**Background**
Machine builders who use our 400 V servo drives need a motor for axes such as belt drives, feeders and ballscrews. We make motion components on our own lines and can pay for tooling that a steady volume repays. The product is a three-phase AC servo motor with a keyed shaft, an oil-tight shaft exit and built-in position feedback. It has no brake.

**Goals**
- 2 kW continuous: 6.37 N m at 3,000 rpm, 19.1 N m peak, 5,000 rpm at most.
- The 2 kW holds up to top speed in air of 40 °C, with the motor bolted to an aluminium plate of 300 x 300 x 12 mm.
- Rotor inertia below 6 kg cm², for quick starts and stops.
- Position to 20 bits a turn, sent over a 5 V serial link.
- Bearing rating life of at least 20,000 h at 3,000 rpm under full shaft load.
- A middle-priced product: cost matters, but not ahead of torque and life.

**Constraints**
- 20,000 motors a year.
- Mounting: 100 mm square flange, pilot 95 h7 and 5 mm high, four 9 mm holes on a 115 mm circle for M8 screws fitted from behind.
- Shaft: 22 h6, ending 45 mm from the mounting face, key 8 x 7 x 32 to DIN 6885 A, M6 thread in its end.
- Shaft load: 490 N radially at the middle of the key, 98 N axially.
- At most 220 mm long behind the mounting face, 110 mm from the axis to the top of the connectors, and 7 kg.
- Supply 380 to 480 V through the drive. Insulation to IEC 60664-1 for 4 kV impulses.
- Existing cable sets must fit: MS3102A 20-18P for power, with the phases on F, I and B and earth on E, and 20-29P for feedback.
- IP65 with the plugs fitted; oil may splash the shaft exit.

---

**What the shaft asks of the motor**

The 490 N acts 39 mm ahead of the front bearing's middle, and the bearings stand 126.5 mm apart. The front one carries 490 x 165.5 / 126.5 = 641 N, the rear one 151 N. At the circlip groove, 23.9 mm across, the shaft bends under 490 x 31.5 = 15.4 N m, which gives 11.5 MPa, or 58 with a notch factor of 5. C45, which bears about 250 in rotating bending, is ample. At peak torque the key pushes with 19.1 / 0.011 = 1,740 N; over 24 x 3 mm of flank in the customer's hub that is 24 MPa. So strength is easy. Torque, heat and inertia inside a 100 mm square decide the layout.

**A rotor between two limits**

Torque goes with rotor diameter squared times length. I take 52 mm over the magnets and an 85 mm stack. Inertia comes to just under 5 kg cm², mostly from the core (2.3) and magnets (1.5).

- A 65 mm rotor needs only 54 mm of stack, but inertia rises by nearly (65/52)², to about 7, over the limit of 6.
- A 45 mm rotor needs 113 mm of stack, and the motor grows to 227 mm, over the limit of 220.

Ten poles face twelve teeth, one coil on each. This pairing cogs 60 times a turn, every 6 degrees, so the rotor is built as two packs staggered by 3 degrees. Twenty neodymium arcs, 3 mm thick, are bonded to the core. At 5,000 rpm each pulls outward with 0.0125 x 0.0245 x 524² = 84 N, and an aramid band backs up the glue. The gap outside the band is 0.75 mm.

**Turns, current and iron**

Each coil has 50 turns of 0.8 mm wire. Two coils in series, with two such pairs in parallel, make a phase. With an estimated 0.9 mWb a pole, torque is 1.5 x 5 x 100 x 0.93 x 0.0009 x √2 = 0.9 N m per ampere: 7.1 A rated and 21 A peak. The power receptacle is rated 23 A. At 5,000 rpm the motor generates about 272 V between phases. Twice the turns would give 544 V, more than a drive on 380 V can oppose.

The stator sheets are whole rings, wound by needle through 3 mm slot mouths. Separate teeth would take more copper, but they mean 2,040 pieces a stack and twelve joints in the magnetic path. The wire carries 3.55 A over 0.5 mm², or 7.1 A/mm², so the heat needs checking.

The flux turns at 250 Hz at 3,000 rpm and 417 Hz at 5,000, so the sheets are electrical steel M400-50A, 0.5 mm thick. A 0.35 mm grade runs cooler, but needs 243 sheets instead of 170 and dearer strip.

**Keeping 4 kV off the iron**

Polyester liners stand 3 mm out of the stack, and moulded PBT caps cover the tooth ends, so the way from winding to iron is at least 3 mm. The rear caps hold two terminal pins each. A ring board drops over all 24 pins and joins the coils in star. Splicing by hand would mean 480,000 coil ends a year.

**A straight bore in an extruded body**

The housing is 6063 extrusion, 127 mm long, bored 92 mm for the stator, with 4 mm of wall at the middle of each side and 3.4 mm under the side grooves. A die-cast housing would need draft: 1 degree over 127 mm is 2.2 mm a side to be bored away at the narrow end. Its corners are cut back, so that a 13 mm M8 screw head clears it by 0.9 mm.

The stator is 0.1 mm oversize and shrunk in. At 65 K of heating the aluminium gives back 0.07 mm of that, and about 0.096 mm at the 109 °C of top speed, so a 4 mm dowel keys the stack. It sees 19.1 / 0.045 = 420 N at peak torque, or 34 MPa in shear. To stay tight when hot, the fit needs more overlap and set tolerances.

Front flange, rear shield, encoder cover and pedestal have bosses, ribs or pockets, which suit die-cast A380 at this volume. They get draft, and machining stock on their fits and joint faces. Four M5 screws hold each end; the front heads lie 1.4 mm below the mounting face.

**One bearing held, one free**

Housing and shaft differ in growth by about 0.1 mm over the bearing span at 70 K. Two fixed bearings would fight over that. The 6205 in front is held both ways by a shoulder and a screwed plate, with collar and circlip on the shaft. The 6203 behind slides against a 100 N wave washer. It runs in a steel sleeve, because a bare aluminium seat would open by 0.03 mm when hot and let the ring wander.

With thrust and preload the front bearing sees 0.56 x 641 + 2 x 198 = 755 N. Its 14 kN rating gives (14,000/755)³ = 6,400 million turns: 35,000 h at 3,000 rpm.

**Reading a shaft end that moves**

A 2,048-line glass disc, interpolated 512 times, gives 20 bits. Its receiver stands 0.3 mm away. A disc fixed straight to the shaft would lose or gain 0.13 mm of that gap with heat, since the shaft is held at its front end. So the encoder has its own two bearings, and a spring-steel flexure holds its body: stiff in turning, soft along the axis. A rigid bracket would set four bearings against each other.

The hub's dog lies on a flat of the shaft, in line with the rotor's keyway. The small angle that remains is to be stored on the encoder board.

**Ways in for current, none for water**

Three leads rise from the ring board through a grommet into the pedestal. The earth lead ends on bare housing under its own screw, also inside the pedestal. Leads are 50 mm longer than their path, so that the receptacles lift clear. O-rings seal both spigots, flat gaskets the cover, pedestal and receptacles. Cover and pedestal also touch bare metal, which earths them. The shaft seal's lip faces outward and runs at 6.5 m/s at top speed on a track that is induction-hardened and ground.

**Order of building**

1. Bond the stack; fit liners and caps; wind, wedge, solder the ring board and varnish.
2. Press the dowel into the housing, heat it, and lower the stator along the dowel.
3. Press the packs on the shaft; bond the magnets, band them, and balance.
4. Fit bearing and plate to the flange, then rotor, circlip and seal, and slide this into the stator.
5. Close the rear with the shield, its sleeve and the wave washer.
6. Fit the earth lead and the outer earth screw, then pedestal and power receptacle.
7. Slide on the encoder, tighten its hub, then the flexure's feet. Plug in and close the cover.

For service, three screws free the cover, and the encoder comes off without opening the motor. A new encoder needs its angle stored again.

**Check against the brief**

- Torque 6.37 and 19.1 N m: expected at 7.1 and 21 A from the estimated flux; to be tested. Whether 380 V suffices at 5,000 rpm under load must be worked out from the inductance.
- 2 kW in 40 °C air: to be tested. At 3,000 rpm an estimated 152 W over 2.8 W/K, plus 20 K inside, puts the winding near 115 °C. At 5,000 rpm it nears 125 °C, and the caps bear 130. That margin is thin for an estimate; unless the test shows more, caps, liners, wedges and separators need a hotter plastic. The housing, at 40 + 192 / 2.8 = 109 °C, is too hot for NBR seals and for a common encoder plug, rated for 85 °C. There is no winding sensor; the drive must calculate the heat. The oil seal and O-rings are therefore FKM and the flat gaskets silicone, which both bear 200 °C, and the bearings have steel shields. Under cover and pedestal the silicone is of 50 Shore A, soft enough for the screws to close the earthing rims. The encoder's plug and header are rated for 125 °C, 16 K above the housing. All this costs more. The housing also burns a hand, so the manual must call for an airy guard wherever people can reach it. Buyers must still agree to that.
- Inertia: met, just under 5 kg cm² of 6.
- 20 bits over a 5 V serial link: not yet shown. 2,048 x 512 steps suffice, but the board's controller, memory and transceiver must be chosen; accuracy to be tested.
- Bearing rating life: met, 35,000 h against 20,000. The grease's life at this heat has to be worked out.
- Flange, pilot, shaft, key and receptacles: sizes met as given; h7 and h6 have yet to be set as tolerances.
- Length: met, 199 mm of 220. Connector height: met, 96 mm of 110. Mass: met, about 6.2 kg of 7.
- Insulation: not yet met, and to be tested at 4 kV. Distances of about 3 mm are in place, except at the back of the slots, where neighbouring coils are 2.4 mm apart round the separator's edge and rely on varnish. IEC 60664-1 asks for 3 mm, so the coils must stop 0.5 mm short of that edge: 0.5 + 2.4 + 0.5 = 3.4 mm, which leaves 0.4 mm for the scatter of wire and film. Whether 50 turns still fit has to be tried. The soldered ends on the terminal pins are 2.97 mm from the housing, so the pins must move inward.
- IP65 and the oil-tight shaft exit: to be tested. The receptacle gaskets are the weak point, since nothing stops their screws from over-squeezing them. They need a stop or a set torque.
- Cost: not costed; due before release.

Two points stay open. The earth pin of the given receptacle does not make contact first, so the plug must not be pulled live. An M4 screw on a bare spot of the housing's top, with the earth sign stamped beside it, therefore takes a second, fixed wire to the machine's earth; buyers must still agree to it. The shrink fit also pulls the spigot bores about 0.02 mm out of round, so the end screws must draw the spigots home evenly; if a trial shows they can't, the bores must be finished after shrinking.

Open points, not yet in the model that follows:

- Holding up release: shorter coils, terminal pins further in, encoder electronics, a stop or set torque for the receptacle gaskets, and the fits named above.

design.py (build123d, millimetres) builds the pieces and their assembly, and ends with product, the parts list, where each made piece names the folder of its shop programs. Its other words: bodies: what moves as one, the first standing still; joins: how the copies of a body hold; joints: a tree, each at 0 in the pose drawn; cables: drawn only; order: each copy with the way it comes from, and how far; show: about six seconds of the product at work; stands: false if it is held, hung or bolted down; mounted: what a wall, door or bench holds; in_place: wound, tied or threaded where it sits; carries: the load of its use; yearly: how many are made in a year; spec: the ratings, loads, sizes and flows of such a product; drives: what moves each axis; tools: tool points with their payload; tolerances: datums, sizes and fits that matter, by piece. Part 1 of 2:

FILE: design.py
"""AC servo motor: 100 mm frame, long body, 2 kW, 400 V class, keyed shaft, oil seal, no brake.

Pieces are drawn on the motor's axis: z runs backward, y points to the receptacles.
"""
from math import acos, atan2, ceil, cos, degrees, dist, radians, sin, tan

from build123d import *


# Frame
FRAME = 100
HALF = FRAME / 2
RELIEF_MOUTH, RELIEF_ROOT, RELIEF_FLOOR, RELIEF_R = 32, 33.3, 37.6, 2.5
BOLT_CIRCLE, BOLT_ANGLE = 106, 32
BOLT_X, BOLT_Y = BOLT_CIRCLE / 2 * sin(radians(BOLT_ANGLE)), BOLT_CIRCLE / 2 * cos(radians(BOLT_ANGLE))
BOLT_HOLES = [(-BOLT_X, BOLT_Y), (-BOLT_Y, -BOLT_X), (BOLT_X, -BOLT_Y), (BOLT_Y, BOLT_X)]
DRAFT, CORE_DRAFT, STOCK = 1, 3, 0.5  # die castings: outside, on cores, and on faces that are cut
BLEND, EDGE_R = 1, 0.8  # their inside corners and their edges
LEAD_IN, UNDERCUT_W, UNDERCUT_DEPTH = 0.5, 1.3, 0.3
TAP_DRILL = {2: 1.6, 2.5: 2.05, 3: 2.5, 4: 3.3, 5: 4.2, 6: 5}
PITCH = {2: 0.4, 2.5: 0.45, 3: 0.5, 4: 0.7, 5: 0.8, 6: 1}
CLEARANCE = {2: 2.4, 2.5: 2.9, 3: 3.4, 4: 4.5, 5: 5.5}
BOLT_THREAD, RETAINER_THREAD, FOOT_THREAD, SHORT_THREAD = 14, 7.5, 6.8, 5.5  # lengths of blind threads
PRESS, SLIP, BOND = 0.01, 0.1, 0.03  # on the diameter

# Bearings with steel shields, greased for life, as bore, outside, width, and the inner ring's outside
FRONT_BEARING = (25, 52, 15, 33.6)  # 6205
REAR_BEARING = (17, 40, 12, 24.4)  # 6203
ENCODER_BEARING = (12, 21, 5, 14.9)  # 6801
FRONT_BEARING_Z, REAR_BEARING_Z = 5, 133
OIL_SEAL = (25, 40, 7)  # DIN 3760 A
OIL_SEAL_Z = -4.5
CIRCLIP_T, CIRCLIP_GROOVE_D, CIRCLIP_GROOVE_W = 1.2, 23.9, 1.3  # DIN 471 for a 25 shaft
WAVE_GAP, WAVE_STRIP = 1.5, 0.5  # the wave washer is fitted at half its free height
SLEEVE_D, SLEEVE_FIT = 43, 0.06  # steel seat of the floating bearing; the hot shield gives back 0.03 of its fit
SLEEVE_PLAY = 0.05  # as turned; pressed in, its bore closes to G7
CORD, GLAND_W, GLAND_DEPTH, GLAND_AT = 1.5, 2, 1.15, 1.2  # O-rings and their grooves
SPIGOT_L, SPIGOT_WALL, SPIGOT_PLAY = 5, 3.5, 0.02  # the spigots centre the rotor in the stator
SMALL_CORE, LARGE_CORE = (17.5, 45.8, 1.8), (26.2, 43.4, 3.6)  # pockets in the thick corners as x, y, radius
GASKET_T, GASKET_GAP = 1.5, 1.15  # under cover and pedestal, free and squeezed; sheet to ISO 3302-1 ST1 is squeezed by 11% at least
SHELL_GASKET_T, SHELL_GASKET_GAP = 0.8, 0.65  # under the receptacles, whose screws squeeze them with no stop
GASKET_W, GASKET_ROOM = 3.8, 2  # width of the cover's gasket, and room beside a gasket to spread in

# Front flange: IEC 60072 FF115 pilot and hole circle
FLANGE_T, EAR_T, EAR_R = 15, 12, 8
MOUNT_CIRCLE, MOUNT_HOLE = 115, 9
SPOT_D, SPOT_DEPTH = 16.5, 0.2  # seats for ISO 7089 M8 washers
PILOT_D, PILOT_H, PILOT_WALL = 95, 5, 4
NOTCH_W, NOTCH_DEPTH = 9.6, 8
EAR_CORE_R, EAR_CORE_W, EAR_CORE_ARC = 49.8, 2.7, (42, 50)
WEB_FRONT, WEB_BACK, HUB_WALL, RIB_T = -0.5, 3, 4, 2.5
RETAINER_CIRCLE, RETAINER_BOSS = 62, 7.5
RETAINER_SCREWS = [(RETAINER_CIRCLE / 2, angle) for angle in range(45, 360, 90)]  # their heads lie between the coils
RETAINER_D, RETAINER_BORE, RETAINER_T = 72, 46, 1.52
RETAINER_NIP = 0.15  # the outer ring stands so far proud of its hub, more than its width may fall short
RETAINER_Z = FRONT_BEARING_Z + FRONT_BEARING[2]

# Housing
HOUSING_L = 127
GROOVE_W = 3
GROOVES = [(9, 1.2), (15, 2.5), (21, 4)]  # height from the axis, depth
FRONT_BORE, STATOR_BORE = 91, 92
WINDOW_W, WINDOW_L, WINDOW_R, WINDOW_Z = 22, 13, 5, 129.7  # way of the phase leads
GROMMET_WALL, GROMMET_LIP = 1, 0.6
EARTH_X, EARTH_Z = -7.5, 108.5
OUTER_EARTH_X, OUTER_EARTH_Z = 25, 25  # for the machine's own earth wire, where the corner is thick
PIN_D, PIN_L, PIN_Z, PIN_FIT, PIN_REACH = 4, 6, 108, 0.03, 1.5  # the dowel that keys the stator

# Rear shield
SHIELD_Z = FLANGE_T + HOUSING_L
SHIELD_T, SEAT_T, SEAT_D = 9, 12, 93.5
POCKET_FLOOR, POCKET_R = 3.3, 5.6
BLOCK_W = 39.5
COVER_PILOT_D, COVER_PILOT_H, COVER_PILOT_BORE = 65, 3, 47
TONGUE_W, TONGUE_R, TONGUE_ANGLE = 8, 28.5, 270  # the notch in the pilot that keys the cover's gasket
SHIELD_WEB, SHIELD_BORE, SHIELD_RECESS = 3, 15, 8.5

# Encoder cover
LENGTH = 199
COVER_Z = SHIELD_Z + SEAT_T
COVER_L = LENGTH - COVER_Z
COVER_FLANGE_T, STEP_D, STEP_H, CUP_D, COVER_WALL = 3.6, 78, 8, 71.5, 3
RIBS, RIB_PITCH, RIB_W, RIB_H, COVER_DRAFT = 21, 13.6, 3.4, 2.2, 0.75
COVER_CIRCLE, COVER_ANGLES = 86, (30, 150, 270)
SIGNAL_Z, BLOCK_STOCK = 178.7, 0.9
ROOF_T, LEDGE_W, LEDGE_T = 4, 5, 9.5  # inside of the block
COVER_RECESS_D, COVER_RECESS_W = COVER_PILOT_D + 2 * (GASKET_W + GASKET_ROOM), BLOCK_W + 2 * GASKET_ROOM

# Pedestal
POWER_Z = 120.5
PEDESTAL_W, PEDESTAL_H, PEDESTAL_R = 40.5, 23.6, 3.5
FOOT_W, FOOT_T, FOOT_R = 54, 4, 3
FOOT_SCREW_X, FOOT_SCREW_Y, SCALLOP_R = 23.3, 11.5, 4.4
WEDGE_W, WEDGE_H, WEDGE_OUT = 10.5, 4.5, 24.2
PEDESTAL_WALL, PEDESTAL_ROOF = 3.5, 3.5
FOOT_RECESS_W = 42

# Receptacles: MS3102A, shell size 20, thread 1 1/4-18 UNEF
SHELL_D, SHELL_PITCH, SHELL_BORE, SHELL_H, SHELL_TURNS = 31.75, 25.4 / 18, 28, 21.6, 11
SHELL_FLANGE, SHELL_FLANGE_T, SHELL_HOLES = 38, 3, 29.4
BARREL_D, BARREL_L, BARREL_HOLE, INSERT_FACE, CUP_L = 27, 9, 28.5, 5, 5
POWER_PINS = {"F": (-6.6, 0), "I": (0, 0), "B": (6.6, 0)}
SPARE_PINS = dict(zip("GHAEDC", [(x, y) for y in (6, -6) for x in (-4.5, 0, 4.5)]))  # insert 20-18: A to H run clockwise round I, with H at the key
POWER_PIN_D, SMALL_PIN_D, CUP_WALL = 2.4, 1.6, 0.6  # contacts of sizes 12 and 16
SHRINK_TUBE_T, SHRINK_TUBE_L, BRIDGE_D = 0.4, 7, 1.3
OUTER_PIN_R, INNER_PIN_R = 8.7, 4.2

LABEL_T = 0.1
RATING_LABEL, RATING_Z = (49, 27), 81
WARNING_LABEL, WARNING_Y = (40, 26), 4

# Stator
SHEET_T, SHEETS = 0.5, 170
STACK_Z, STACK_L = 33.5, SHEETS * SHEET_T
TEETH, TOOTH_W, AIR_BORE = 12, 7.5, 54
HALF_PITCH = 180 / TEETH
SLOT_IN, SLOT_OUT, SLOT_MOUTH = 28.6, 40.7, 3  # SLOT_OUT counts along the tooth, to which the slot's back is square
SLOT_R, SLOT_BACK_R, SLOT_LIP_R = 0.55, 6, 0.3
NEEDLE_LANE = 2.4  # stays free between two finished coils, for the winder's needle
PEG_R, PEG_D, PEG_L = 42, 2.5, 3
SHRINK_FIT = 0.1  # the hot housing gives back 0.07 of it
KEY_NOTCH_W, KEY_NOTCH_R = PIN_D + 0.2, STATOR_BORE / 2 - PIN_REACH - 0.1
CREEPAGE = 3  # from the winding to earthed metal and between phases, at least: IEC 60664-1, 4 kV impulse
FILM_T, LINER_LIP, SEPARATOR_OUT, SLOT_WEDGE_W = 0.25, 27.4, 6, 6.7
LINER_OUT = CREEPAGE  # the liners lap the insulators
LINER_L, SEPARATOR_L = STACK_L + 2 * LINER_OUT, STACK_L + 2 * SEPARATOR_OUT
COIL_IN, COIL_OUT, WIRE_D = 29.2, 40.3, 0.8
CROWN_R, CHEEK_T, CHEEK_H, CHEEK_WIDTHS, HEEL = 1, 1.6, 9.5, (8, 17), 44
CROWN_T = LINER_OUT + CROWN_R
TERMINAL_X, TERMINAL_Y, TERMINAL_D, TERMINAL_L, TERMINAL_ROOT, TERMINAL_KNURL = 3.3, 41.6, 1, 10, 4, 0.08
POST_W, POST_H, FINGER_H, FINGER_PLAY = 3, 13, 3, 0.3
BOARD_T = 1.6
RING_BORE, RING_D, RING_Z = 55, 87, STACK_Z + STACK_L + POST_H
TERMINAL_HOLE, LEAD_HOLE, LEAD_D, LEAD_TIP = 1.4, 1.8, 2, 1.9  # LEAD_TIP: the straight end of a lead
LEAD_PADS = {"U": (-6.6, 33), "V": (0, 33.6), "W": (6.6, 33)}

# Rotor
POLES, CORE_D, CORE_BORE = 10, 46, 28
MAGNET_T, MAGNET_ARC, STAGGER, BAND_T = 3, 31, 3, 0.25
PACK_SHEETS = SHEETS // 2
MAGNET_L = PACK_SHEETS * SHEET_T - 0.5  # short of its pack even if the sheets run 1% thin
NIB_W, NIB_H = 1.8, 0.8
CORE_KEY_W, CORE_KEY_DEPTH, CORE_KEY_PLAY = 4, 1.6, 0.1
VENT_CIRCLE, VENT_D = 36, 3.5
BALANCE_T = 1.9

# Shaft: 22 h6 end with a DIN 6885 A key
SHAFT_D, SHAFT_OUT, SHAFT_USABLE = 22, 45, 37
KEY_W, KEY_H, KEY_L, KEYWAY_DEPTH = 8, 7, 32, 4
KEY_Z = -SHAFT_OUT + SHAFT_USABLE / 2
TRACK_D, COLLAR_D, BACK_D, NECK_D, TAIL_D = 24.95, 32, 22, 14, 8
KNURL_FIT, COLLAR_UNDERCUT = 0.05, 0.6
HUB_Z, TAIL_L = 161, 12
NECK_FLAT, NECK_FLAT_L = 4.5, 2.5  # it drives the encoder's hub
END_THREAD, TAIL_THREAD = 20, 10.5

# Encoder
FLEXURE_Z = SHIELD_Z + SEAT_T + COVER_PILOT_H
FLEXURE_T, FLEXURE_R, FLEXURE_H, FLEXURE_RISE = 0.38, 1.6, 5.5, 13
FLEXURE_BORE, FLEXURE_W, FLEXURE_WAIST, FLEXURE_LEG, FLEXURE_TIP, FLEXURE_CORNER = 26, 18, 19, 22, 31, 3
FLEXURE_FOOT_SCREW, FLEXURE_BODY_SCREW, FLEXURE_SCREW_PITCH = 27.5, 8.5, 11
FLEX_ROOM = 1  # between flexure and body, but for the flats under its screws
ENCODER_Z = FLEXURE_Z + FLEXURE_H + FLEX_ROOM
ENCODER_D, ENCODER_L, ENCODER_ROOM, ENCODER_FLOOR = 48, 18.5, 38, 12.5
ENCODER_NECK_D, ENCODER_NECK_L = 2 * (FLEXURE_LEG - FLEX_ROOM), 5.5
ENCODER_SEATS, ENCODER_LIP_D = (2.5, 7.5), 18.5
HUB_DOG, HUB_DOG_L = NECK_FLAT + 0.05, 2
HUB_L, HUB_FLANGE_D, HUB_SHOULDER_D, DISC_SEAT = 19.5, 20, 14.5, 17.5
DISC_D, DISC_T, TRACK_R, TRACK_ANGLE = 36, 1, 15.5, 225
ENCODER_BOARD_Z = ENCODER_Z + ENCODER_L
ENCODER_BOARD_D, ENCODER_BOARD_BORE, BOARD_HOLE, BOARD_CIRCLE, BOARD_ANGLES = 49, 9, 2.2, 43, (60, 180, 300)
RECEIVER = (5, 5, 2.2)
HEADER, PLUG = (14, 7, 5.5), (11.8, 7, 4)  # five ways, for 125 C
HEADER_Y, PLUG_OUT, PLUG_PITCH, PLUG_GRIP = 12, 2.5, 2, 0.05
DIODE_Z, DIODE_HOLE, DIODE_SLOT, DIODE_PITCH, DIODE_PAD_R = 4.7, 4.8, 5.6, 2.5, 20.8
DIODE_CAN, DIODE_RIM, DIODE_LEAD = (4.7, 2.7), (5.4, 0.3), 1.5  # TO-46
LENS_D, LENS_T, LENS_EDGE, LENS_Z = 6, 2.5, 1, 10  # the diode's chip lies in its focus, 4.3 before its flat face

# Earth lug, its barrel bent up, and lock washers
LUG_T, LUG_TONGUE, LUG_BARREL, LUG_D, LUG_TILT = 0.8, 7, 5, 3.9, 15
WASHER_T, SHELL_WASHER_T, SPRING_WASHER_T, HUB_WASHER_T = 0.5, 0.4, 1.6, 1.2


def polar(radius, angle):
    return radius * cos(radians(angle)), radius * sin(radians(angle))


def slope(length, angle=CORE_DRAFT):
    return length * tan(radians(angle))


def outline(corners, plane=Plane.XY):
    """A polygon of (u, v) or (u, v, corner radius)."""
    with BuildSketch(plane) as sketch:
        with BuildLine():
            Polyline([c[:2] for c in corners], close=True)
        make_face()
        for u, v, radius in (c for c in corners if len(c) == 3):
            fillet(sketch.vertices().sort_by_distance((u, v, 0))[0], radius)
    return sketch.sketch


def half_section(corners):
    """A section of (radius, z) to revolve about the axis."""
    return outline(corners, Plane.XZ)


def facing_front(z):
    return Plane((0, 0, z), x_dir=(1, 0, 0), z_dir=(0, 0, -1))


def drafted(sketch, plane, height, angle):
    """That sketch on that plane, raised or sunk with its sides leaning in."""
    with BuildPart() as prism:
        for face in sketch.faces():
            with BuildPart():
                extrude(face, height, dir=(0, 0, 1))
                draft(faces().filter_by(Axis.Z, reverse=True), Plane.XY, angle if height > 0 else -angle)
    return prism.part.moved(plane.location)


def inside_corners(casting, *but):
    """Its sharp hollow edges, but for those at the given heights."""
    first, hollow = {}, ShapeList()
    for face in casting.faces():
        for edge in face.edges():
            normal = face.normal_at(edge @ 0.5)
            if normal.cross(first.setdefault(edge, normal)).dot(edge % 0.5) < -0.3 and round(edge.center().Z, 2) not in but:
                hollow.append(edge)
    return hollow


def frame_corners():
    """The square with cut-back corners that flange, housing and shield share."""
    corner = [(HALF, RELIEF_MOUTH, RELIEF_R), (RELIEF_FLOOR, RELIEF_ROOT, RELIEF_R),
              (RELIEF_ROOT, RELIEF_FLOOR, RELIEF_R), (RELIEF_MOUTH, HALF, RELIEF_R)]
    corners = []
    for _ in range(4):
        corners += corner
        corner = [(-y, x, radius) for x, y, radius in corner]
    return corners


def corner_pockets():
    """Beside each corner a small pocket, and a large one on the side that has no screw."""
    with BuildSketch() as drop:
        for x, y, radius in (SMALL_CORE, LARGE_CORE):
            with Locations((x, y)):
                Circle(radius)
        (x0, y0, r0), (x1, y1, r1) = SMALL_CORE, LARGE_CORE
        along, spread = degrees(atan2(y1 - y0, x1 - x0)), degrees(acos((r0 - r1) / dist((x0, y0), (x1, y1))))
        ends = [(x0, y0, r0, 1), (x1, y1, r1, 1), (x1, y1, r1, -1), (x0, y0, r0, -1)]
        Polygon(*[Vector(x, y) + polar(radius, along + side * spread) for x, y, radius, side in ends][::-1], align=None)
    with BuildSketch() as pockets:
        with PolarLocations(0, 4):
            add(drop.sketch)
            with Locations((-x0, y0)):
                Circle(r0)
    return pockets.sketch


def tap_depths(size, thread):
    """How deep a blind hole is drilled for a thread of that length."""
    return thread + 3 * PITCH[size]


def tapped_hole(size, thread):
    """A blind tapped hole that goes down from z = 0."""
    core, depth = TAP_DRILL[size] / 2, tap_depths(size, thread)
    with BuildPart() as hole:
        revolve(half_section([(0, 0), (size / 2, 0), (size / 2, -thread), (core, -thread), (core, -depth),
                              (0, -depth - core / tan(radians(59)))]), Axis.Z)
    return hole.part


def spigot_corners(bore, face, way):
    """A spigot with its O-ring groove, from its root on that face to its tip."""
    r, root = (bore - SPIGOT_PLAY) / 2, bore / 2 - GLAND_DEPTH
    steps = [(r, 0), (r, GLAND_AT), (root, GLAND_AT), (root, GLAND_AT + GLAND_W), (r, GLAND_AT + GLAND_W),
             (r, SPIGOT_L - LEAD_IN), (r - LEAD_IN, SPIGOT_L)]
    return [(radius, face + way * z) for radius, z in steps]


def flange_casting():
    hub_r, seal_r = FRONT_BEARING[1] / 2, OIL_SEAL[1] / 2
    front, back = -PILOT_H - STOCK, FLANGE_T + SPIGOT_L + STOCK
    rim_r = FRONT_BORE / 2 - SPIGOT_WALL
    with BuildPart() as casting:
        with BuildSketch(facing_front(EAR_T)):
            Rectangle(FRAME + 4 * BLEND, FRAME + 4 * BLEND)
        extrude(amount=EAR_T + STOCK)
        add(drafted(outline(frame_corners()), Plane.XY.offset(EAR_T), FLANGE_T - EAR_T + STOCK, DRAFT))
        fillet(inside_corners(casting), BLEND)
        with BuildSketch(Plane.XY.offset(EAR_T)):  # the ears' outline, drafted both ways from the parting line
            RectangleRounded(FRAME, FRAME, EAR_R)
        extrude(amount=FLANGE_T, both=True, taper=DRAFT, mode=Mode.INTERSECT)
        # pilot and spigot
        revolve(half_section([(0, front), (PILOT_D / 2 + STOCK, front), (PILOT_D / 2 + STOCK + 0.15, -STOCK), (0, -STOCK)]), Axis.Z)
        revolve(half_section([(0, FLANGE_T), (FRONT_BORE / 2 + STOCK + 0.2, FLANGE_T), (FRONT_BORE / 2 + STOCK, back), (0, back)]), Axis.Z)
        # cored rings in front of the web and behind it, and the cored bore
        revolve(half_section([(seal_r + HUB_WALL, front), (seal_r + HUB_WALL + 1, WEB_FRONT, 1.5),
                              (PILOT_D / 2 - PILOT_WALL - 1, WEB_FRONT, 1.5), (PILOT_D / 2 - PILOT_WALL, front)]), Axis.Z, mode=Mode.SUBTRACT)
        revolve(half_section([(0, back), (0, front), (seal_r - STOCK, front), (seal_r - STOCK - 0.4, WEB_BACK - 1), (seal_r - 2.5, WEB_BACK - 1),
                              (seal_r - 2.6, WEB_BACK), (seal_r - 2.5, FRONT_BEARING_Z + STOCK - 1), (hub_r - 3.6, FRONT_BEARING_Z + STOCK - 1),
                              (hub_r - 3.5, FRONT_BEARING_Z + STOCK), (hub_r - STOCK - 0.4, FRONT_BEARING_Z + STOCK), (hub_r - STOCK + 0.2, back)]),
                Axis.Z, mode=Mode.SUBTRACT)
        revolve(half_section([(hub_r + HUB_WALL - 0.5, back), (hub_r + HUB_WALL + 0.4, WEB_BACK, 1.5), (rim_r - 0.9, WEB_BACK, 1.5), (rim_r, back)]),
                Axis.Z, mode=Mode.SUBTRACT)
        # ribs, and bosses for the retainer
        with BuildSketch(Plane.XY.offset(WEB_BACK - 1)):
            with PolarLocations((hub_r + rim_r) / 2 + 1.5, 8):
                Rectangle(rim_r - hub_r - 1, RIB_T + 1)
        extrude(amount=EAR_T - WEB_BACK, taper=CORE_DRAFT)
        with BuildSketch(Plane.XY.offset(WEB_BACK - 1)):
            with Locations(*[polar(*screw) for screw in RETAINER_SCREWS]):
                Circle(RETAINER_BOSS / 2 + 0.6)
        extrude(amount=back - WEB_BACK + 1, taper=2 * DRAFT)
        # cored corners and mounting holes
        with BuildSketch(Plane.XY.offset(-STOCK)):
            with PolarLocations(0, 4):
                SlotArc(Edge.make_circle(EAR_CORE_R, start_angle=EAR_CORE_ARC[0], end_angle=EAR_CORE_ARC[1]), EAR_CORE_W)
        extrude(amount=NOTCH_DEPTH + STOCK, taper=2 * DRAFT, mode=Mode.SUBTRACT)
        add(drafted(corner_pockets(), Plane.XY.offset(FLANGE_T + STOCK), -11, 2 * DRAFT), mode=Mode.SUBTRACT)
        with Locations((0, 0, -STOCK)):
            with PolarLocations(MOUNT_CIRCLE / 2, 4, 45):
                Cone(MOUNT_HOLE / 2 - 0.3, MOUNT_HOLE / 2 - 0.9, EAR_T + STOCK, align=(Align.CENTER, Align.CENTER, Align.MIN), mode=Mode.SUBTRACT)
        fillet(inside_corners(casting, -STOCK, FLANGE_T + STOCK), BLEND)
        # notches for the heads of the body screws
        with BuildSketch(Plane.XY.offset(front)):
            with PolarLocations(0, 4):
                with Locations((-BOLT_X, BOLT_Y + NOTCH_W / 2)):
                    SlotCenterToCenter(NOTCH_W, NOTCH_W + 2 * slope(NOTCH_DEPTH - front, 2 * DRAFT), rotation=90)
        extrude(amount=NOTCH_DEPTH - front, taper=2 * DRAFT, mode=Mode.SUBTRACT)
    return casting.part


def flange_front_cut():
    """Pilot and mounting face, from the pilot's face outward."""
    r = (PILOT_D - 0.02) / 2
    return [(r - LEAD_IN, -PILOT_H), (r, -PILOT_H + LEAD_IN), (r, 0)]


def flange_seal_bore():
    r = OIL_SEAL[1] / 2
    return [(r + LEAD_IN, -PILOT_H), (r, -PILOT_H + LEAD_IN), (r, OIL_SEAL_Z + OIL_SEAL[2]), (r - 2, OIL_SEAL_Z + OIL_SEAL[2])]


def flange_bearing_bore():
    r, mouth = FRONT_BEARING[1] / 2, RETAINER_Z
    return [(r + LEAD_IN, mouth), (r, mouth - LEAD_IN), (r, FRONT_BEARING_Z), (r - 3, FRONT_BEARING_Z), (r - 3, FRONT_BEARING_Z - 1),
            (OIL_SEAL[1] / 2 - 2, FRONT_BEARING_Z - 1)]


def make_front_flange():
    tip = FLANGE_T + SPIGOT_L
    with BuildPart() as flange:
        add(flange_casting())
        revolve(half_section([(0, -PILOT_H), *flange_front_cut(), (FRAME, 0), (FRAME, -2 * PILOT_H), (0, -2 * PILOT_H)]), Axis.Z, mode=Mode.SUBTRACT)
        revolve(half_section([(FRAME, FLANGE_T), *spigot_corners(FRONT_BORE, FLANGE_T, 1), *flange_bearing_bore(), *flange_seal_bore()[::-1],
                              (0, -PILOT_H), (0, tip + 2), (FRAME, tip + 2)]), Axis.Z, mode=Mode.SUBTRACT)
        split(bisect_by=Plane.XY.offset(RETAINER_Z - RETAINER_NIP), keep=Keep.BOTTOM)
        with PolarLocations(MOUNT_CIRCLE / 2, 4, 45):
            Hole(MOUNT_HOLE / 2)
        with BuildSketch(Plane.XY.offset(EAR_T - SPOT_DEPTH)):
            with PolarLocations(MOUNT_CIRCLE / 2, 4, 45):
                Circle(SPOT_D / 2)
        extrude(amount=FLANGE_T, mode=Mode.SUBTRACT)
        with Locations(*BOLT_HOLES):
            Hole(CLEARANCE[5] / 2)
        with Locations(*[(*polar(*screw), RETAINER_Z - RETAINER_NIP) for screw in RETAINER_SCREWS]):
            add(tapped_hole(3, RETAINER_THREAD), mode=Mode.SUBTRACT)
    return flange.part


def housing_section():
    with BuildSketch() as section:
        add(outline(frame_corners()))
        for height, depth in GROOVES:
            with GridLocations(FRAME, 2 * height, 2, 2):
                RectangleRounded(2 * depth, GROOVE_W, 0.5, mode=Mode.SUBTRACT)
    return section.sketch


def housing_bore():
    """From the rear face to the front face."""
    shoulder, front, rear = STACK_Z - FLANGE_T, FRONT_BORE / 2, STATOR_BORE / 2
    return [(rear + LEAD_IN, HOUSING_L), (rear, HOUSING_L - 2 * LEAD_IN), (rear, shoulder), (front, shoulder), (front, 2 * LEAD_IN), (front + LEAD_IN, 0)]


def housing_top(z):
    """The housing's top, at that distance behind the mounting face."""
    return Plane((0, HALF, z - FLANGE_T), x_dir=(1, 0, 0), z_dir=(0, 1, 0))


def make_housing():
    with BuildPart() as housing:
        extrude(housing_section(), HOUSING_L, dir=(0, 0, 1))
        revolve(half_section([(0, HOUSING_L), *housing_bore(), (0, 0)]), Axis.Z, mode=Mode.SUBTRACT)
        with Locations((0, 0, STACK_Z - FLANGE_T + UNDERCUT_W / 2)):
            Cylinder(STATOR_BORE / 2 + UNDERCUT_DEPTH, UNDERCUT_W, mode=Mode.SUBTRACT)
        with Locations(*[Pos(x, y, HOUSING_L) for x, y in BOLT_HOLES], *[Pos(x, y) * Rot(180, 0, 0) for x, y in BOLT_HOLES]):
            add(tapped_hole(5, BOLT_THREAD), mode=Mode.SUBTRACT)
        with BuildSketch(housing_top(WINDOW_Z)):
            RectangleRounded(WINDOW_W, WINDOW_L, WINDOW_R)
        extrude(amount=-8, mode=Mode.SUBTRACT)
        with Locations(housing_top(POWER_Z)):
            with GridLocations(2 * FOOT_SCREW_X, 2 * FOOT_SCREW_Y, 2, 2):
                add(tapped_hole(3, FOOT_THREAD), mode=Mode.SUBTRACT)
        with Locations(housing_top(EARTH_Z)):
            with Locations((EARTH_X, 0)):
                Hole(4 / 2, 8)
        with Locations(housing_top(OUTER_EARTH_Z)):
            with Locations((OUTER_EARTH_X, 0)):
                add(tapped_hole(4, FOOT_THREAD), mode=Mode.SUBTRACT)
        with Locations(housing_top(PIN_Z)):
            Hole((PIN_D - PIN_FIT) / 2, 8)
    return housing.part


def keyhole(diameter, width, top):
    """A disc with a block on it: the shape of the joint between shield and cover."""
    with BuildSketch() as shape:
        Circle(diameter / 2)
        with Locations((0, top / 2)):
            Rectangle(width, top)
        fillet(shape.vertices(), 0.8)
    return shape.sketch


def tongue(play):
    """The notch in the cover's pilot, or with play the gasket's tongue that lies in it."""
    length = 2 * TONGUE_W
    with BuildSketch() as shape:
        with Locations(polar(TONGUE_R + length / 2, TONGUE_ANGLE)):
            SlotOverall(length - play, TONGUE_W - play, rotation=TONGUE_ANGLE)
        Circle((COVER_PILOT_D + GASKET_W) / 2, mode=Mode.INTERSECT)
    return shape.sketch


def shield_casting():
    hub_r, ledge_r, rim_r = SLEEVE_D / 2, REAR_BEARING[1] / 2 - 4.5, STATOR_BORE / 2 - SPIGOT_WALL
    hub_end, floor = REAR_BEARING_Z - SHIELD_Z - STOCK, REAR_BEARING_Z + REAR_BEARING[2] + WAVE_GAP - SHIELD_Z
    front, back, web = -SPIGOT_L - STOCK, SEAT_T + COVER_PILOT_H + STOCK, SEAT_T - SHIELD_WEB
    with BuildPart() as casting:
        add(drafted(outline(frame_corners()), Plane.XY.offset(-STOCK), SHIELD_T + STOCK, DRAFT))
        fillet(casting.edges().group_by(Axis.Z)[-1], EDGE_R)
        # seat of the cover, its pilot, and the spigot
        add(drafted(keyhole(SEAT_D, BLOCK_W, HALF - 0.2), Plane.XY.offset(SHIELD_T - EDGE_R), SEAT_T - SHIELD_T + EDGE_R + STOCK, 2 * DRAFT))
        revolve(half_section([(0, SEAT_T), (COVER_PILOT_D / 2 + STOCK + 0.2, SEAT_T), (COVER_PILOT_D / 2 + STOCK, back), (0, back)]), Axis.Z)
        revolve(half_section([(0, front), (STATOR_BORE / 2 + STOCK, front), (STATOR_BORE / 2 + STOCK + 0.2, -STOCK), (0, -STOCK)]), Axis.Z)
        fillet(inside_corners(casting, -STOCK).filter_by(lambda edge: edge.center().Y < HALF - 0.5), BLEND)
        # pockets for the heads of the body screws
        with BuildSketch(facing_front(SHIELD_T + BLEND)):
            with PolarLocations(0, 4):
                with Locations((-BOLT_X - POCKET_R, -BOLT_Y - POCKET_R)):
                    RectangleRounded(4 * POCKET_R + 0.4, 4 * POCKET_R + 0.4, POCKET_R)
        extrude(amount=SHIELD_T + BLEND - POCKET_FLOOR, taper=2 * DRAFT, mode=Mode.SUBTRACT)
        # cored corners, and the cored ring round the bearing hub
        add(drafted(corner_pockets(), Plane.XY.offset(-STOCK), SHIELD_T - SHIELD_WEB + STOCK, CORE_DRAFT), mode=Mode.SUBTRACT)
        revolve(half_section([(0, front), (rim_r, front), (rim_r - 0.8, web, 1.5), (hub_r + HUB_WALL + 0.4, web, 1.5), (hub_r + HUB_WALL, 0), (0, 0)]),
                Axis.Z, mode=Mode.SUBTRACT)
        revolve(half_section([(0, hub_end), (hub_r + HUB_WALL - 0.5, hub_end), (hub_r + HUB_WALL, 0), (0, 0)]), Axis.Z)
        # ribs, and bosses under the cover's screws
        with BuildSketch(facing_front(web + 1)):
            with PolarLocations((hub_r + rim_r) / 2 + 1.5, 6, 30):
                Rectangle(rim_r - hub_r - 1, RIB_T + 1)
        extrude(amount=web - 1, taper=CORE_DRAFT)
        with BuildSketch(facing_front(web + 1)):
            with Locations(*[polar(COVER_CIRCLE / 2 - 0.5, -angle) for angle in COVER_ANGLES]):
                Circle(3.6)
        extrude(amount=web, taper=CORE_DRAFT)
        # cored bore
        revolve(half_section([(0, hub_end), (hub_r - STOCK + 0.2, hub_end), (hub_r - STOCK - 0.4, floor - STOCK), (ledge_r, floor - STOCK), (ledge_r - 0.2, floor + 0.5),
                              (SHIELD_BORE / 2 - 0.4, floor + 0.5), (SHIELD_BORE / 2 - 0.7, SHIELD_RECESS), (COVER_PILOT_BORE / 2 - 0.5, SHIELD_RECESS, 1.5),
                              (COVER_PILOT_BORE / 2, back), (0, back)]), Axis.Z, mode=Mode.SUBTRACT)
        fillet(inside_corners(casting, -STOCK).filter_by(lambda edge: edge.center().Y < HALF - 0.5), BLEND)
    return casting.part


def shield_bore():
    r, ledge, mouth = SLEEVE_D / 2, REAR_BEARING[1] / 2 - 4, REAR_BEARING_Z - SHIELD_Z
    floor = mouth + REAR_BEARING[2] + WAVE_GAP
    return [(r + LEAD_IN, mouth), (r, mouth + LEAD_IN), (r, floor), (ledge, floor), (ledge, floor + 1), (SHIELD_BORE / 2, floor + 1), (SHIELD_BORE / 2, SEAT_T)]


def sleeve_profile():
    """Its outside and its bore, each from the mouth to the end that is pressed in."""
    r, bore, length = (SLEEVE_D + SLEEVE_FIT) / 2, (REAR_BEARING[1] + SLEEVE_PLAY) / 2, REAR_BEARING[2] + WAVE_GAP
    return [(r, 0), (r, length - 2 * LEAD_IN), (r - LEAD_IN, length)], [(bore + LEAD_IN, 0), (bore, LEAD_IN), (bore, length)]


def make_bearing_sleeve():
    """The rear bearing's outer ring slides in it, in grease."""
    outside, bore = sleeve_profile()
    with BuildPart() as sleeve:
        revolve(half_section(outside + bore[::-1]), Axis.Z)
    return sleeve.part


def shield_seat():
    r, top = (COVER_PILOT_D - 0.06) / 2, SEAT_T + COVER_PILOT_H
    return [(r - LEAD_IN, top), (r, top - LEAD_IN), (r, SEAT_T)]


def make_rear_shield():
    hub_end, top, between = REAR_BEARING_Z - SHIELD_Z, SEAT_T + COVER_PILOT_H, REAR_BEARING[1] / 2 + 10
    with BuildPart() as shield:
        add(shield_casting())
        revolve(half_section([(FRAME, 0), *spigot_corners(STATOR_BORE, 0, -1), (between, -SPIGOT_L), (between, hub_end), *shield_bore(),
                              (0, SEAT_T), (0, hub_end - 2), (FRAME, hub_end - 2)]), Axis.Z, mode=Mode.SUBTRACT)
        revolve(half_section([(0, top), *shield_seat(), (FRAME, SEAT_T), (FRAME, top + 2), (0, top + 2)]), Axis.Z, mode=Mode.SUBTRACT)
        with Locations(*BOLT_HOLES):
            Hole(CLEARANCE[5] / 2)
        with Locations(*[(*polar(COVER_CIRCLE / 2, angle), SEAT_T) for angle in COVER_ANGLES]):
            add(tapped_hole(2.5, SHORT_THREAD), mode=Mode.SUBTRACT)
        with GridLocations(2 * FLEXURE_FOOT_SCREW, FLEXURE_SCREW_PITCH, 2, 2):
            Hole(3 / 2)
        extrude(tongue(0).moved(Pos(0, 0, SEAT_T)), top, mode=Mode.SUBTRACT)
    return shield.part


def cover_top():
    """The seat of the encoder receptacle."""
    return Plane((0, HALF, SIGNAL_Z - COVER_Z), x_dir=(1, 0, 0), z_dir=(0, 1, 0))


def cover_room():
    """The inside of cup and block, with a ledge under each pair of screws."""
    side, roof, depth = BLOCK_W / 2 - COVER_WALL - 0.1, HALF - ROOF_T, COVER_L - COVER_WALL
    half = [(side, 0), (side, HALF - LEDGE_T, 1.5), (side - LEDGE_W, HALF - LEDGE_T, 1.5), (side - LEDGE_W, roof, 2.5)]
    mouth = COVER_PILOT_D / 2 - 0.3
    with BuildPart() as room:
        revolve(half_section([(0, -STOCK), (mouth, -STOCK), (mouth - slope(depth, 1.5), depth), (0, depth)]), Axis.Z)
        add(drafted(outline(half + [(-c[0], *c[1:]) for c in half[::-1]]), Plane.XY.offset(-STOCK), depth + STOCK, 1.5))
    return room.part


def cover_casting():
    with BuildSketch() as rib_section:
        RectangleRounded(2 * RIB_H, RIB_W, 1.4)
    with BuildPart() as rib:
        add(drafted(rib_section.sketch, Plane.XY.offset(-STOCK), COVER_L + STOCK, COVER_DRAFT))
    with BuildSketch() as block_section:
        with Locations((0, (HALF + BLOCK_STOCK) / 2)):
            Rectangle(BLOCK_W, HALF + BLOCK_STOCK)
    with BuildPart() as block:
        add(drafted(block_section.sketch, Plane.XY.offset(-STOCK), COVER_L + STOCK, COVER_DRAFT))
        fillet(block.edges().group_by(Axis.Z)[-1].filter_by(lambda edge: abs(edge.center().X) > 1), 1)
    with BuildPart() as casting:
        revolve(half_section([(0, -STOCK), (CUP_D / 2, -STOCK), (CUP_D / 2 - slope(COVER_L + STOCK, COVER_DRAFT), COVER_L), (0, COVER_L)]), Axis.Z)
        with PolarLocations(CUP_D / 2, RIBS, 270 - RIB_PITCH * (RIBS - 1) / 2, RIB_PITCH * RIBS):
            add(rib.part)
        add(block.part)
        revolve(half_section([(0, -STOCK), (SEAT_D / 2, -STOCK), (SEAT_D / 2 - 0.15, COVER_FLANGE_T, 1.2), (STEP_D / 2 + 0.15, COVER_FLANGE_T, 0.8),
                              (STEP_D / 2, STEP_H, 1.2), (0, STEP_H)]), Axis.Z)
        add(cover_room(), mode=Mode.SUBTRACT)
        fillet(inside_corners(casting), BLEND)
        add(cover_port(), mode=Mode.SUBTRACT)
    return casting.part


def cover_port():
    """The cored hole that takes the receptacle's barrel."""
    with BuildPart() as port:
        with BuildSketch(cover_top().offset(2)):
            Circle(BARREL_HOLE / 2 + 0.5)
        with BuildSketch(cover_top().offset(-LEDGE_T - 3)):
            Circle(BARREL_HOLE / 2 - 0.1)
        loft(ruled=True)
    return port.part


def make_encoder_cover():
    with BuildPart() as cover:
        add(cover_casting())
        split(bisect_by=Plane.XY, keep=Keep.TOP)
        split(bisect_by=cover_top(), keep=Keep.BOTTOM)
        # the gasket's recess; the bare rim round it bears on the shield and earths the cover
        with BuildSketch():
            Circle(COVER_RECESS_D / 2)
            Rectangle(COVER_RECESS_W, FRAME, align=(Align.CENTER, Align.MIN))
        extrude(amount=GASKET_GAP, mode=Mode.SUBTRACT)
        r, depth = COVER_PILOT_D / 2, COVER_PILOT_H + 0.5
        revolve(half_section([(0, GASKET_GAP), (r + 0.3, GASKET_GAP), (r, GASKET_GAP + 0.3), (r, depth), (0, depth)]), Axis.Z, mode=Mode.SUBTRACT)
        with Locations(*[polar(COVER_CIRCLE / 2, angle) for angle in COVER_ANGLES]):
            Hole(CLEARANCE[2.5] / 2)
        with Locations(cover_top()):
            with GridLocations(SHELL_HOLES, SHELL_HOLES, 2, 2):
                add(tapped_hole(3, SHORT_THREAD), mode=Mode.SUBTRACT)
    return cover.part


def pedestal_room():
    """The inside, with a boss in each corner."""
    with BuildSketch() as room:
        RectangleRounded(PEDESTAL_W - 2 * PEDESTAL_WALL, PEDESTAL_W - 2 * PEDESTAL_WALL, 1)
        with GridLocations(SHELL_HOLES + 2, SHELL_HOLES + 2, 2, 2):
            Circle(4.6, mode=Mode.SUBTRACT)
        fillet(room.vertices(), 1.5)
    return room.sketch


def pedestal_casting():
    with BuildPart() as casting:
        with BuildSketch(Plane.XY.offset(-STOCK)):
            RectangleRounded(PEDESTAL_W, PEDESTAL_W, PEDESTAL_R)
            with GridLocations(2 * FOOT_SCREW_X + 0.6, 2 * FOOT_SCREW_Y, 2, 2):
                Circle(SCALLOP_R, mode=Mode.SUBTRACT)
        extrude(amount=PEDESTAL_H + 2 * STOCK, taper=DRAFT)
        with BuildSketch(Plane.XY.offset(-STOCK)):
            Rectangle(FOOT_W + 4 * BLEND, PEDESTAL_W + 4 * BLEND)
        extrude(amount=FOOT_T + STOCK)
        with BuildSketch(Plane.XY.offset(FOOT_T)):
            Rectangle(2 * WEDGE_OUT, WEDGE_W)
        with BuildSketch(Plane.XY.offset(FOOT_T + WEDGE_H)):
            Rectangle(PEDESTAL_W - 1, WEDGE_W - 0.5)
        loft(ruled=True)
        add(drafted(pedestal_room(), Plane.XY.offset(-STOCK), PEDESTAL_H - PEDESTAL_ROOF + STOCK, 2 * DRAFT), mode=Mode.SUBTRACT)
        with BuildSketch(Plane.XY.offset(PEDESTAL_H - PEDESTAL_ROOF)):
            Circle(BARREL_HOLE / 2)
        extrude(amount=PEDESTAL_ROOF + STOCK, taper=-CORE_DRAFT, mode=Mode.SUBTRACT)
        fillet(inside_corners(casting), BLEND)
        with BuildSketch(Plane.XY.offset(-STOCK)):  # the foot's outline
            RectangleRounded(FOOT_W, PEDESTAL_W, FOOT_R)
        extrude(amount=PEDESTAL_H + 2 * STOCK, taper=DRAFT, mode=Mode.INTERSECT)
        fillet(casting.faces().sort_by(Axis.Z)[-1].outer_wire().edges(), EDGE_R + STOCK)
    return casting.part


def make_pedestal():
    with BuildPart() as pedestal:
        add(pedestal_casting())
        split(bisect_by=Plane.XY, keep=Keep.TOP)
        split(bisect_by=Plane.XY.offset(PEDESTAL_H), keep=Keep.BOTTOM)
        # the gasket's recess; the bare ends of the foot bear on the housing and earth the pedestal
        Box(FOOT_RECESS_W, FRAME, 2 * GASKET_GAP, mode=Mode.SUBTRACT)
        with GridLocations(2 * FOOT_SCREW_X, 2 * FOOT_SCREW_Y, 2, 2):
            Hole(CLEARANCE[3] / 2)
        with Locations((0, 0, PEDESTAL_H)):
            with GridLocations(SHELL_HOLES, SHELL_HOLES, 2, 2):
                add(tapped_hole(3, SHORT_THREAD), mode=Mode.SUBTRACT)
    return pedestal.part


def signal_pins():
    outer = [polar(OUTER_PIN_R, 90 - 30 * k) for k in range(12)]
    inner = [polar(INNER_PIN_R, 90 - 72 * k) for k in range(5)]
    return dict(zip("MABCDEFGHJKLNPRST", outer + inner))


def receptacle(pins):
    """A box receptacle; pins as (x, y, diameter)."""
    crest, root = SHELL_D / 2, SHELL_D / 2 - 0.6 * SHELL_PITCH
    start = SHELL_H - 1.5 - SHELL_TURNS * SHELL_PITCH
    thread = [point for k in range(SHELL_TURNS) for point in
              ((root, start + k * SHELL_PITCH), (crest, start + (k + 0.4) * SHELL_PITCH), (crest, start + (k + 0.6) * SHELL_PITCH))]
    with BuildPart() as shell:
        with BuildSketch():
            RectangleRounded(SHELL_FLANGE, SHELL_FLANGE, (SHELL_FLANGE - SHELL_HOLES) / 2)
            with GridLocations(SHELL_HOLES, SHELL_HOLES, 2, 2):
                Circle(3.2 / 2, mode=Mode.SUBTRACT)
        extrude(amount=SHELL_FLANGE_T)
        revolve(half_section([(0, -BARREL_L), (BARREL_D / 2, -BARREL_L), (BARREL_D / 2, 0), (root, 0), *thread, (root, SHELL_H - 1.5), (root, SHELL_H),
                              (SHELL_BORE / 2, SHELL_H), (SHELL_BORE / 2, INSERT_FACE), (0, INSERT_FACE)]), Axis.Z)
        with BuildSketch(Plane.XY.offset(INSERT_FACE)):  # polarising key
            with Locations((0, SHELL_BORE / 2 - 0.4)):
                Rectangle(2, 1.6)
        extrude(amount=SHELL_H - INSERT_FACE - 1.5)
        for x, y, diameter in pins:
            with Locations((x, y)):
                Hole(diameter / 2)
    return shell.part


def make_power_receptacle():
    return receptacle([(*at, POWER_PIN_D) for at in POWER_PINS.values()] + [(*at, SMALL_PIN_D) for at in SPARE_PINS.values()])


def make_encoder_receptacle():
    return receptacle([(*at, SMALL_PIN_D) for at in signal_pins().values()])


def contact(diameter, tip):
    """A pin with its solder cup."""
    r, cup, end = diameter / 2, diameter / 2 + CUP_WALL, -BARREL_L - CUP_L
    with BuildPart() as pin:
        revolve(half_section([(0, end + 3), (cup - 0.3, end + 3), (cup - 0.3, end), (cup, end), (cup, -BARREL_L), (r, -BARREL_L), (r, tip, 0.8 * r), (0, tip)]), Axis.Z)
    return pin.part


def make_power_contact():
    return contact(POWER_PIN_D, SHELL_H - 2.6)


def make_small_contact():
    return contact(SMALL_PIN_D, SHELL_H - 7)


def make_shrink_tube():
    """It covers a phase's solder cup and the stripped end of its lead."""
    bore = POWER_PIN_D + 2 * CUP_WALL
    return ring(bore, bore + 2 * SHRINK_TUBE_T, SHRINK_TUBE_L)


def shank(size, length):
    return [(0, -length), (0.38 * size, -length), (size / 2, -length + 0.12 * size), (size / 2, 0)]


def cap_screw(size, length, head_d, key):
    """ISO 4762."""
    with BuildPart() as screw:
        revolve(half_section([*shank(size, length), (head_d / 2, 0), (head_d / 2, 0.9 * size), (head_d / 2 - 0.08 * size, size), (0, size)]), Axis.Z)
        with BuildSketch(Plane.XY.offset(size)):
            RegularPolygon(key / 2, 6, major_radius=False)
        extrude(amount=-0.55 * size, mode=Mode.SUBTRACT)
    return screw.part


def pan_screw(size, length, head_d, head_h):
    """ISO 7045."""
    with BuildPart() as screw:
        revolve(half_section([*shank(size, length), (head_d / 2, 0), (head_d / 2, head_h, 0.55 * head_h), (0, head_h)]), Axis.Z)
        with BuildSketch(Plane.XY.offset(head_h)):
            Rectangle(0.55 * head_d, 0.12 * head_d)
            Rectangle(0.12 * head_d, 0.55 * head_d)
        extrude(amount=-0.55 * head_h, mode=Mode.SUBTRACT)
    return screw.part


def ring(bore, outside, width):
    with BuildPart() as part:
        with BuildSketch():
            Circle(outside / 2)
            Circle(bore / 2, mode=Mode.SUBTRACT)
        extrude(amount=width)
    return part.part


def make_body_screw():
    return cap_screw(5, 16, 8.5, 4)


def make_hub_screw():
    return cap_screw(4, 16, 7, 3)


def make_foot_screw():
    return cap_screw(3, 10, 5.5, 2.5)


def make_cover_screw():
    return cap_screw(2.5, 8, 4.5, 2)


def make_receptacle_screw():
    return pan_screw(3, 8, 5.6, 2.4)


def make_retainer_screw():
    """ISO 7380."""
    size, length, head_d, head_h, key = 3, 8, 5.7, 1.65, 2
    with BuildPart() as screw:
        revolve(half_section([*shank(size, length), (head_d / 2, 0), (head_d / 2, 0.25), (0.38 * head_d, head_h, 1.5), (0, head_h)]), Axis.Z)
        with BuildSketch(Plane.XY.offset(head_h)):
            RegularPolygon(key / 2, 6, major_radius=False)
        extrude(amount=-1, mode=Mode.SUBTRACT)
    return screw.part


def make_flexure_screw():
    return pan_screw(3, 5, 5.6, 2.4)


def make_earth_screw():
    return pan_screw(4, 6, 8, 3.1)


def make_board_screw():
    return pan_screw(2, 6, 4, 1.6)


def make_spring_washer():
    return ring(5.1, 8.8, SPRING_WASHER_T)


def make_hub_washer():
    return ring(4.1, 7, HUB_WASHER_T)


def make_earth_washer():
    return ring(4.3, 8, WASHER_T)


def make_shell_washer():
    """Its teeth cut through the paint, and bond the receptacle's shell to the earthed frame."""
    return ring(3.2, 6, SHELL_WASHER_T)


def make_stator_pin():
    with BuildPart() as pin:
        Cylinder(PIN_D / 2, PIN_L, align=(Align.CENTER, Align.CENTER, Align.MIN))
        chamfer(pin.edges().filter_by(GeomType.CIRCLE), 0.4)
    return pin.part


def make_grommet():
    """It lines the window, between a lip on the housing's top and a lip in its bore."""
    def oval(plane, out):
        with BuildSketch(plane) as shape:
            RectangleRounded(WINDOW_W + 2 * out, WINDOW_L + 2 * out, WINDOW_R + out)
        return shape.sketch

    top, r = housing_top(FLANGE_T), STATOR_BORE / 2
    with BuildPart() as grommet:
        extrude(oval(top, GROMMET_LIP), -8)
        Cylinder(r, 2 * WINDOW_L, mode=Mode.INTERSECT)
        extrude(oval(top, 0), -8)
        extrude(oval(top, GROMMET_LIP), GROMMET_WALL)
        Cylinder(r - GROMMET_WALL, 2 * WINDOW_L, mode=Mode.SUBTRACT)
        extrude(oval(top, -GROMMET_WALL), 8, both=True, mode=Mode.SUBTRACT)
    return grommet.part


def lug_barrel():
    """The barrel's inner end; the wire leaves along its normal."""
    run, rise = polar(1, LUG_TILT)
    return Plane((LUG_TONGUE, 0, LUG_D / 2 + 0.1), x_dir=(0, 1, 0), z_dir=(run, 0, rise))


def make_earth_lug():
    with BuildPart() as lug:
        with BuildSketch():
            Circle(4)
            Rectangle(LUG_TONGUE + 1.5, 0.6 * LUG_D, align=(Align.MIN, Align.CENTER))
            Circle(4.3 / 2, mode=Mode.SUBTRACT)
        extrude(amount=LUG_T)
        with BuildSketch(lug_barrel()):
            Circle(LUG_D / 2)
            Circle(LUG_D / 2 - LUG_T, mode=Mode.SUBTRACT)
        extrude(amount=LUG_BARREL)
    return lug.part


def eased_ring(bore, outside, width, edge):
    r = bore / 2
    with BuildPart() as part:
        revolve(half_section([(r + edge, 0), (outside / 2, 0), (outside / 2, width), (r + edge, width), (r, width - edge), (r, edge)]), Axis.Z)
    return part.part


def inner_ring(bearing):
    return eased_ring(bearing[0], bearing[3], bearing[2], 0.3)


def outer_ring(bearing):
    """With its balls, cage and shields."""
    _, outside, width, inner = bearing
    r, gap = outside / 2, inner / 2 + 0.25
    with BuildPart() as part:
        revolve(half_section([(gap, 0), (r - 0.3, 0), (r, 0.3), (r, width - 0.3), (r - 0.3, width), (gap, width)]), Axis.Z)
    return part.part

def o_ring(bore):
    with BuildPart() as seal:
        Torus((bore + CORD) / 2, CORD / 2)
    return seal.part


def make_oil_seal():
    """Its lip and spring face outward, toward the oil or water that it keeps out."""
    lip, outside, width = OIL_SEAL[0] / 2, OIL_SEAL[1] / 2 + 0.1, OIL_SEAL[2]
    with BuildPart() as seal:
        revolve(half_section([(outside, 0), (outside, width - 0.6), (outside - 0.4, width), (lip + 0.7, width), (lip + 0.7, 4.4), (lip - 0.25, 2.2), (lip + 0.8, 1),
                              (lip + 2.8, 1), (lip + 2.8, 3.2), (lip + 2, 3.6), (lip + 2, width - 1.5), (outside - 1.6, width - 1.5), (outside - 1.6, 0)]), Axis.Z)
    return seal.part


def make_circlip():
    r = CIRCLIP_GROOVE_D / 2
    with BuildPart() as clip:
        with BuildSketch():
            with Locations((0, -0.7)):
                Circle(r + 2.3)
            with Locations((-3.2, r + 1.8), (3.2, r + 1.8)):
                Circle(2.2)
                Circle(1, mode=Mode.SUBTRACT)
            Circle(r, mode=Mode.SUBTRACT)
            with Locations((0, r)):
                Rectangle(2.2, 10, mode=Mode.SUBTRACT)
        extrude(amount=CIRCLIP_T)
    return clip.part


def make_wave_washer():
    """Three waves as fitted; from their free height of 3 they press with 100 N."""
    mean_r, width, strip, rise = REAR_BEARING[1] / 2 - 2, 3, WAVE_STRIP, WAVE_GAP + 0.3
    with BuildPart() as wave:
        for angle in range(0, 121, 10):
            with BuildSketch(Plane.XZ.rotated((0, 0, angle))):
                with Locations((mean_r, WAVE_GAP / 2 + (rise - strip) / 2 * sin(radians(3 * angle)))):
                    Rectangle(width, strip)
        loft()
    with BuildPart() as washer:
        with PolarLocations(0, 3):
            add(wave.part)
    return washer.part


def make_bearing_retainer():
    with BuildPart() as plate:
        with BuildSketch():
            Circle(RETAINER_D / 2)
            Circle(RETAINER_BORE / 2, mode=Mode.SUBTRACT)
            with Locations(*[polar(*screw) for screw in RETAINER_SCREWS]):
                Circle(CLEARANCE[3] / 2, mode=Mode.SUBTRACT)
        extrude(amount=RETAINER_T)
    return plate.part


def shaft_profile():
    """(radius, z) from the driving end to the tail; z = 0 in the mounting face."""
    end, track, groove = (SHAFT_D - 0.01) / 2, TRACK_D / 2, CIRCLIP_GROOVE_D / 2
    front, rear, core = (FRONT_BEARING[0] + PRESS) / 2, (REAR_BEARING[0] + PRESS) / 2, (CORE_BORE + KNURL_FIT) / 2
    tail, step, clip = (TAIL_D - 0.02) / 2, SHAFT_USABLE - SHAFT_OUT, FRONT_BEARING_Z - CIRCLIP_GROOVE_W
    collar, core_end = STACK_Z - BALANCE_T, STACK_Z + STACK_L + BALANCE_T + 1.5
    rear_end, tip = REAR_BEARING_Z + REAR_BEARING[2] + 0.5, HUB_Z + TAIL_L
    return [(end - 1, -SHAFT_OUT), (end, 1 - SHAFT_OUT), (end, step), (track - 0.6, step), (track, step + 1.5),
            (track, clip), (groove, clip), (groove, FRONT_BEARING_Z), (front, FRONT_BEARING_Z), (front, RETAINER_Z),
            (COLLAR_D / 2, RETAINER_Z), (COLLAR_D / 2, collar), (core, collar), (core, core_end - 1.5), (core - LEAD_IN, core_end),
            (BACK_D / 2, core_end), (BACK_D / 2, REAR_BEARING_Z), (rear, REAR_BEARING_Z), (rear, rear_end - LEAD_IN), (rear - LEAD_IN, rear_end),
            (NECK_D / 2, rear_end), (NECK_D / 2, HUB_Z), (tail, HUB_Z), (tail, tip - LEAD_IN), (tail - LEAD_IN, tip)]


def key_outline(width):
    with BuildSketch(Plane.XZ) as shape:
        SlotOverall(KEY_L, width, rotation=90)
    return shape.sketch


def core_keyway():
    """The centres of its two ends; the rear one lies beyond the core's seat."""
    return STACK_Z + 0.3, STACK_Z + STACK_L + BALANCE_T + CORE_KEY_W


def make_shaft():
    with BuildPart() as shaft:
        revolve(half_section([(0, -SHAFT_OUT), *shaft_profile(), (0, HUB_Z + TAIL_L)]), Axis.Z)
        with Locations((0, 0, STACK_Z - BALANCE_T)):
            add(ring(CORE_BORE - 2 * UNDERCUT_DEPTH, COLLAR_D, COLLAR_UNDERCUT), mode=Mode.SUBTRACT)
        extrude(key_outline(KEY_W).moved(Pos(0, SHAFT_D / 2 - KEYWAY_DEPTH, KEY_Z)), KEY_H, dir=(0, 1, 0), mode=Mode.SUBTRACT)
        # the keyway of the rotor's packs and the flat for the encoder lie in line, and clock the code disc to the magnets
        with BuildSketch(Plane.XZ.offset(CORE_KEY_DEPTH - CORE_BORE / 2)):
            with Locations((0, sum(core_keyway()) / 2)):
                SlotCenterToCenter(core_keyway()[1] - core_keyway()[0], CORE_KEY_W, rotation=90)
        extrude(amount=-2 * CORE_KEY_DEPTH, mode=Mode.SUBTRACT)
        with Locations((0, NECK_FLAT, HUB_Z)):
            Box(NECK_D, NECK_D, NECK_FLAT_L, align=(Align.CENTER, Align.MIN, Align.MAX), mode=Mode.SUBTRACT)
        with Locations(facing_front(-SHAFT_OUT)):
            add(tapped_hole(6, END_THREAD), mode=Mode.SUBTRACT)
        with Locations((0, 0, HUB_Z + TAIL_L)):
            add(tapped_hole(4, TAIL_THREAD), mode=Mode.SUBTRACT)
    return shaft.part


def make_key():
    with BuildPart() as key:
        extrude(key_outline(KEY_W + PRESS), KEY_H, dir=(0, 1, 0))
    return key.part


def rotor_outline():
    """A round core with a nib between each two magnets. It stands half the stagger off its key, so that a pack turned over gives the whole."""
    with BuildSketch() as sheet:
        Circle(CORE_D / 2)
        with PolarLocations(CORE_D / 2, POLES, 180 / POLES - STAGGER / 2):
            Rectangle(2 * NIB_H, NIB_W)
    return sheet.sketch


def rotor_bore():
    with BuildSketch() as key:
        with Locations((0, CORE_BORE / 2)):
            RectangleRounded(CORE_KEY_W - CORE_KEY_PLAY, 2 * (CORE_KEY_DEPTH - 2 * CORE_KEY_PLAY), 0.3)
    with BuildSketch() as bore:
        Circle(CORE_BORE / 2)
        add(key.sketch, mode=Mode.SUBTRACT)
    return bore.sketch


def make_rotor_lamination():
    with BuildPart() as sheet:
        extrude(rotor_outline(), SHEET_T)
        extrude(rotor_bore(), SHEET_T, mode=Mode.SUBTRACT)
        with PolarLocations(VENT_CIRCLE / 2, POLES):
            Hole(VENT_D / 2)
    return sheet.part


def make_magnet():
    inner, outer = CORE_D / 2, CORE_D / 2 + MAGNET_T
    with BuildPart() as magnet:
        section = half_section([(inner, 0), (outer, 0), (outer, MAGNET_L), (inner, MAGNET_L)])
        revolve(section.rotate(Axis.Z, -MAGNET_ARC / 2), Axis.Z, MAGNET_ARC)
    return magnet.part


def make_balance_ring():
    """It closes the stack and the ends of the magnets, and is spotted to balance the rotor."""
    return ring(CORE_BORE, CORE_D + 2 * MAGNET_T, BALANCE_T)


def make_rotor_band():
    return ring(CORE_D + 2 * MAGNET_T, CORE_D + 2 * MAGNET_T + 2 * BAND_T, STACK_L)


def slot_corners(start, inset=0):
    """A slot that lies along y, from that height in its mouth round to the other lip."""
    lip, floor, flank, back = SLOT_MOUTH / 2 - inset, SLOT_IN + inset, TOOTH_W / 2 + inset, SLOT_OUT - inset
    c, s = polar(1, HALF_PITCH)
    right = [(lip, start), (lip, floor, SLOT_LIP_R + inset), ((floor * s - flank) / c, floor, SLOT_R - inset),
             (back * s - flank * c, back * c + flank * s, SLOT_R - inset)]
    return [*right, (0, back / c, SLOT_BACK_R - inset), *[(-corner[0], *corner[1:]) for corner in right[::-1]]]


def slot_outline():
    return outline(slot_corners(AIR_BORE / 2 - 1))


def key_notch():
    with BuildSketch() as notch:
        with Locations((0, KEY_NOTCH_R)):
            Rectangle(KEY_NOTCH_W, PIN_REACH + 0.5, align=(Align.CENTER, Align.MIN))
        fillet(notch.vertices(), 0.25)
    return notch.sketch


def make_stator_lamination():
    with BuildPart() as sheet:
        with BuildSketch():
            Circle((STATOR_BORE + SHRINK_FIT) / 2)
            Circle(AIR_BORE / 2, mode=Mode.SUBTRACT)
            with PolarLocations(0, TEETH, HALF_PITCH):
                add(slot_outline(), mode=Mode.SUBTRACT)
            with PolarLocations(PEG_R, TEETH):
                Circle(PEG_D / 2, mode=Mode.SUBTRACT)
            add(key_notch(), mode=Mode.SUBTRACT)
        extrude(amount=SHEET_T)
    return sheet.part


def make_slot_liner():
    """Creased film. Its lips turn down into the slot's mouth, so that the way from the coil round the wedge to the iron is 3.5 long."""
    with BuildPart() as liner:
        extrude(outline(slot_corners(LINER_LIP) + slot_corners(LINER_LIP, FILM_T)[::-1]), LINER_L, dir=(0, 0, 1))
    return liner.part
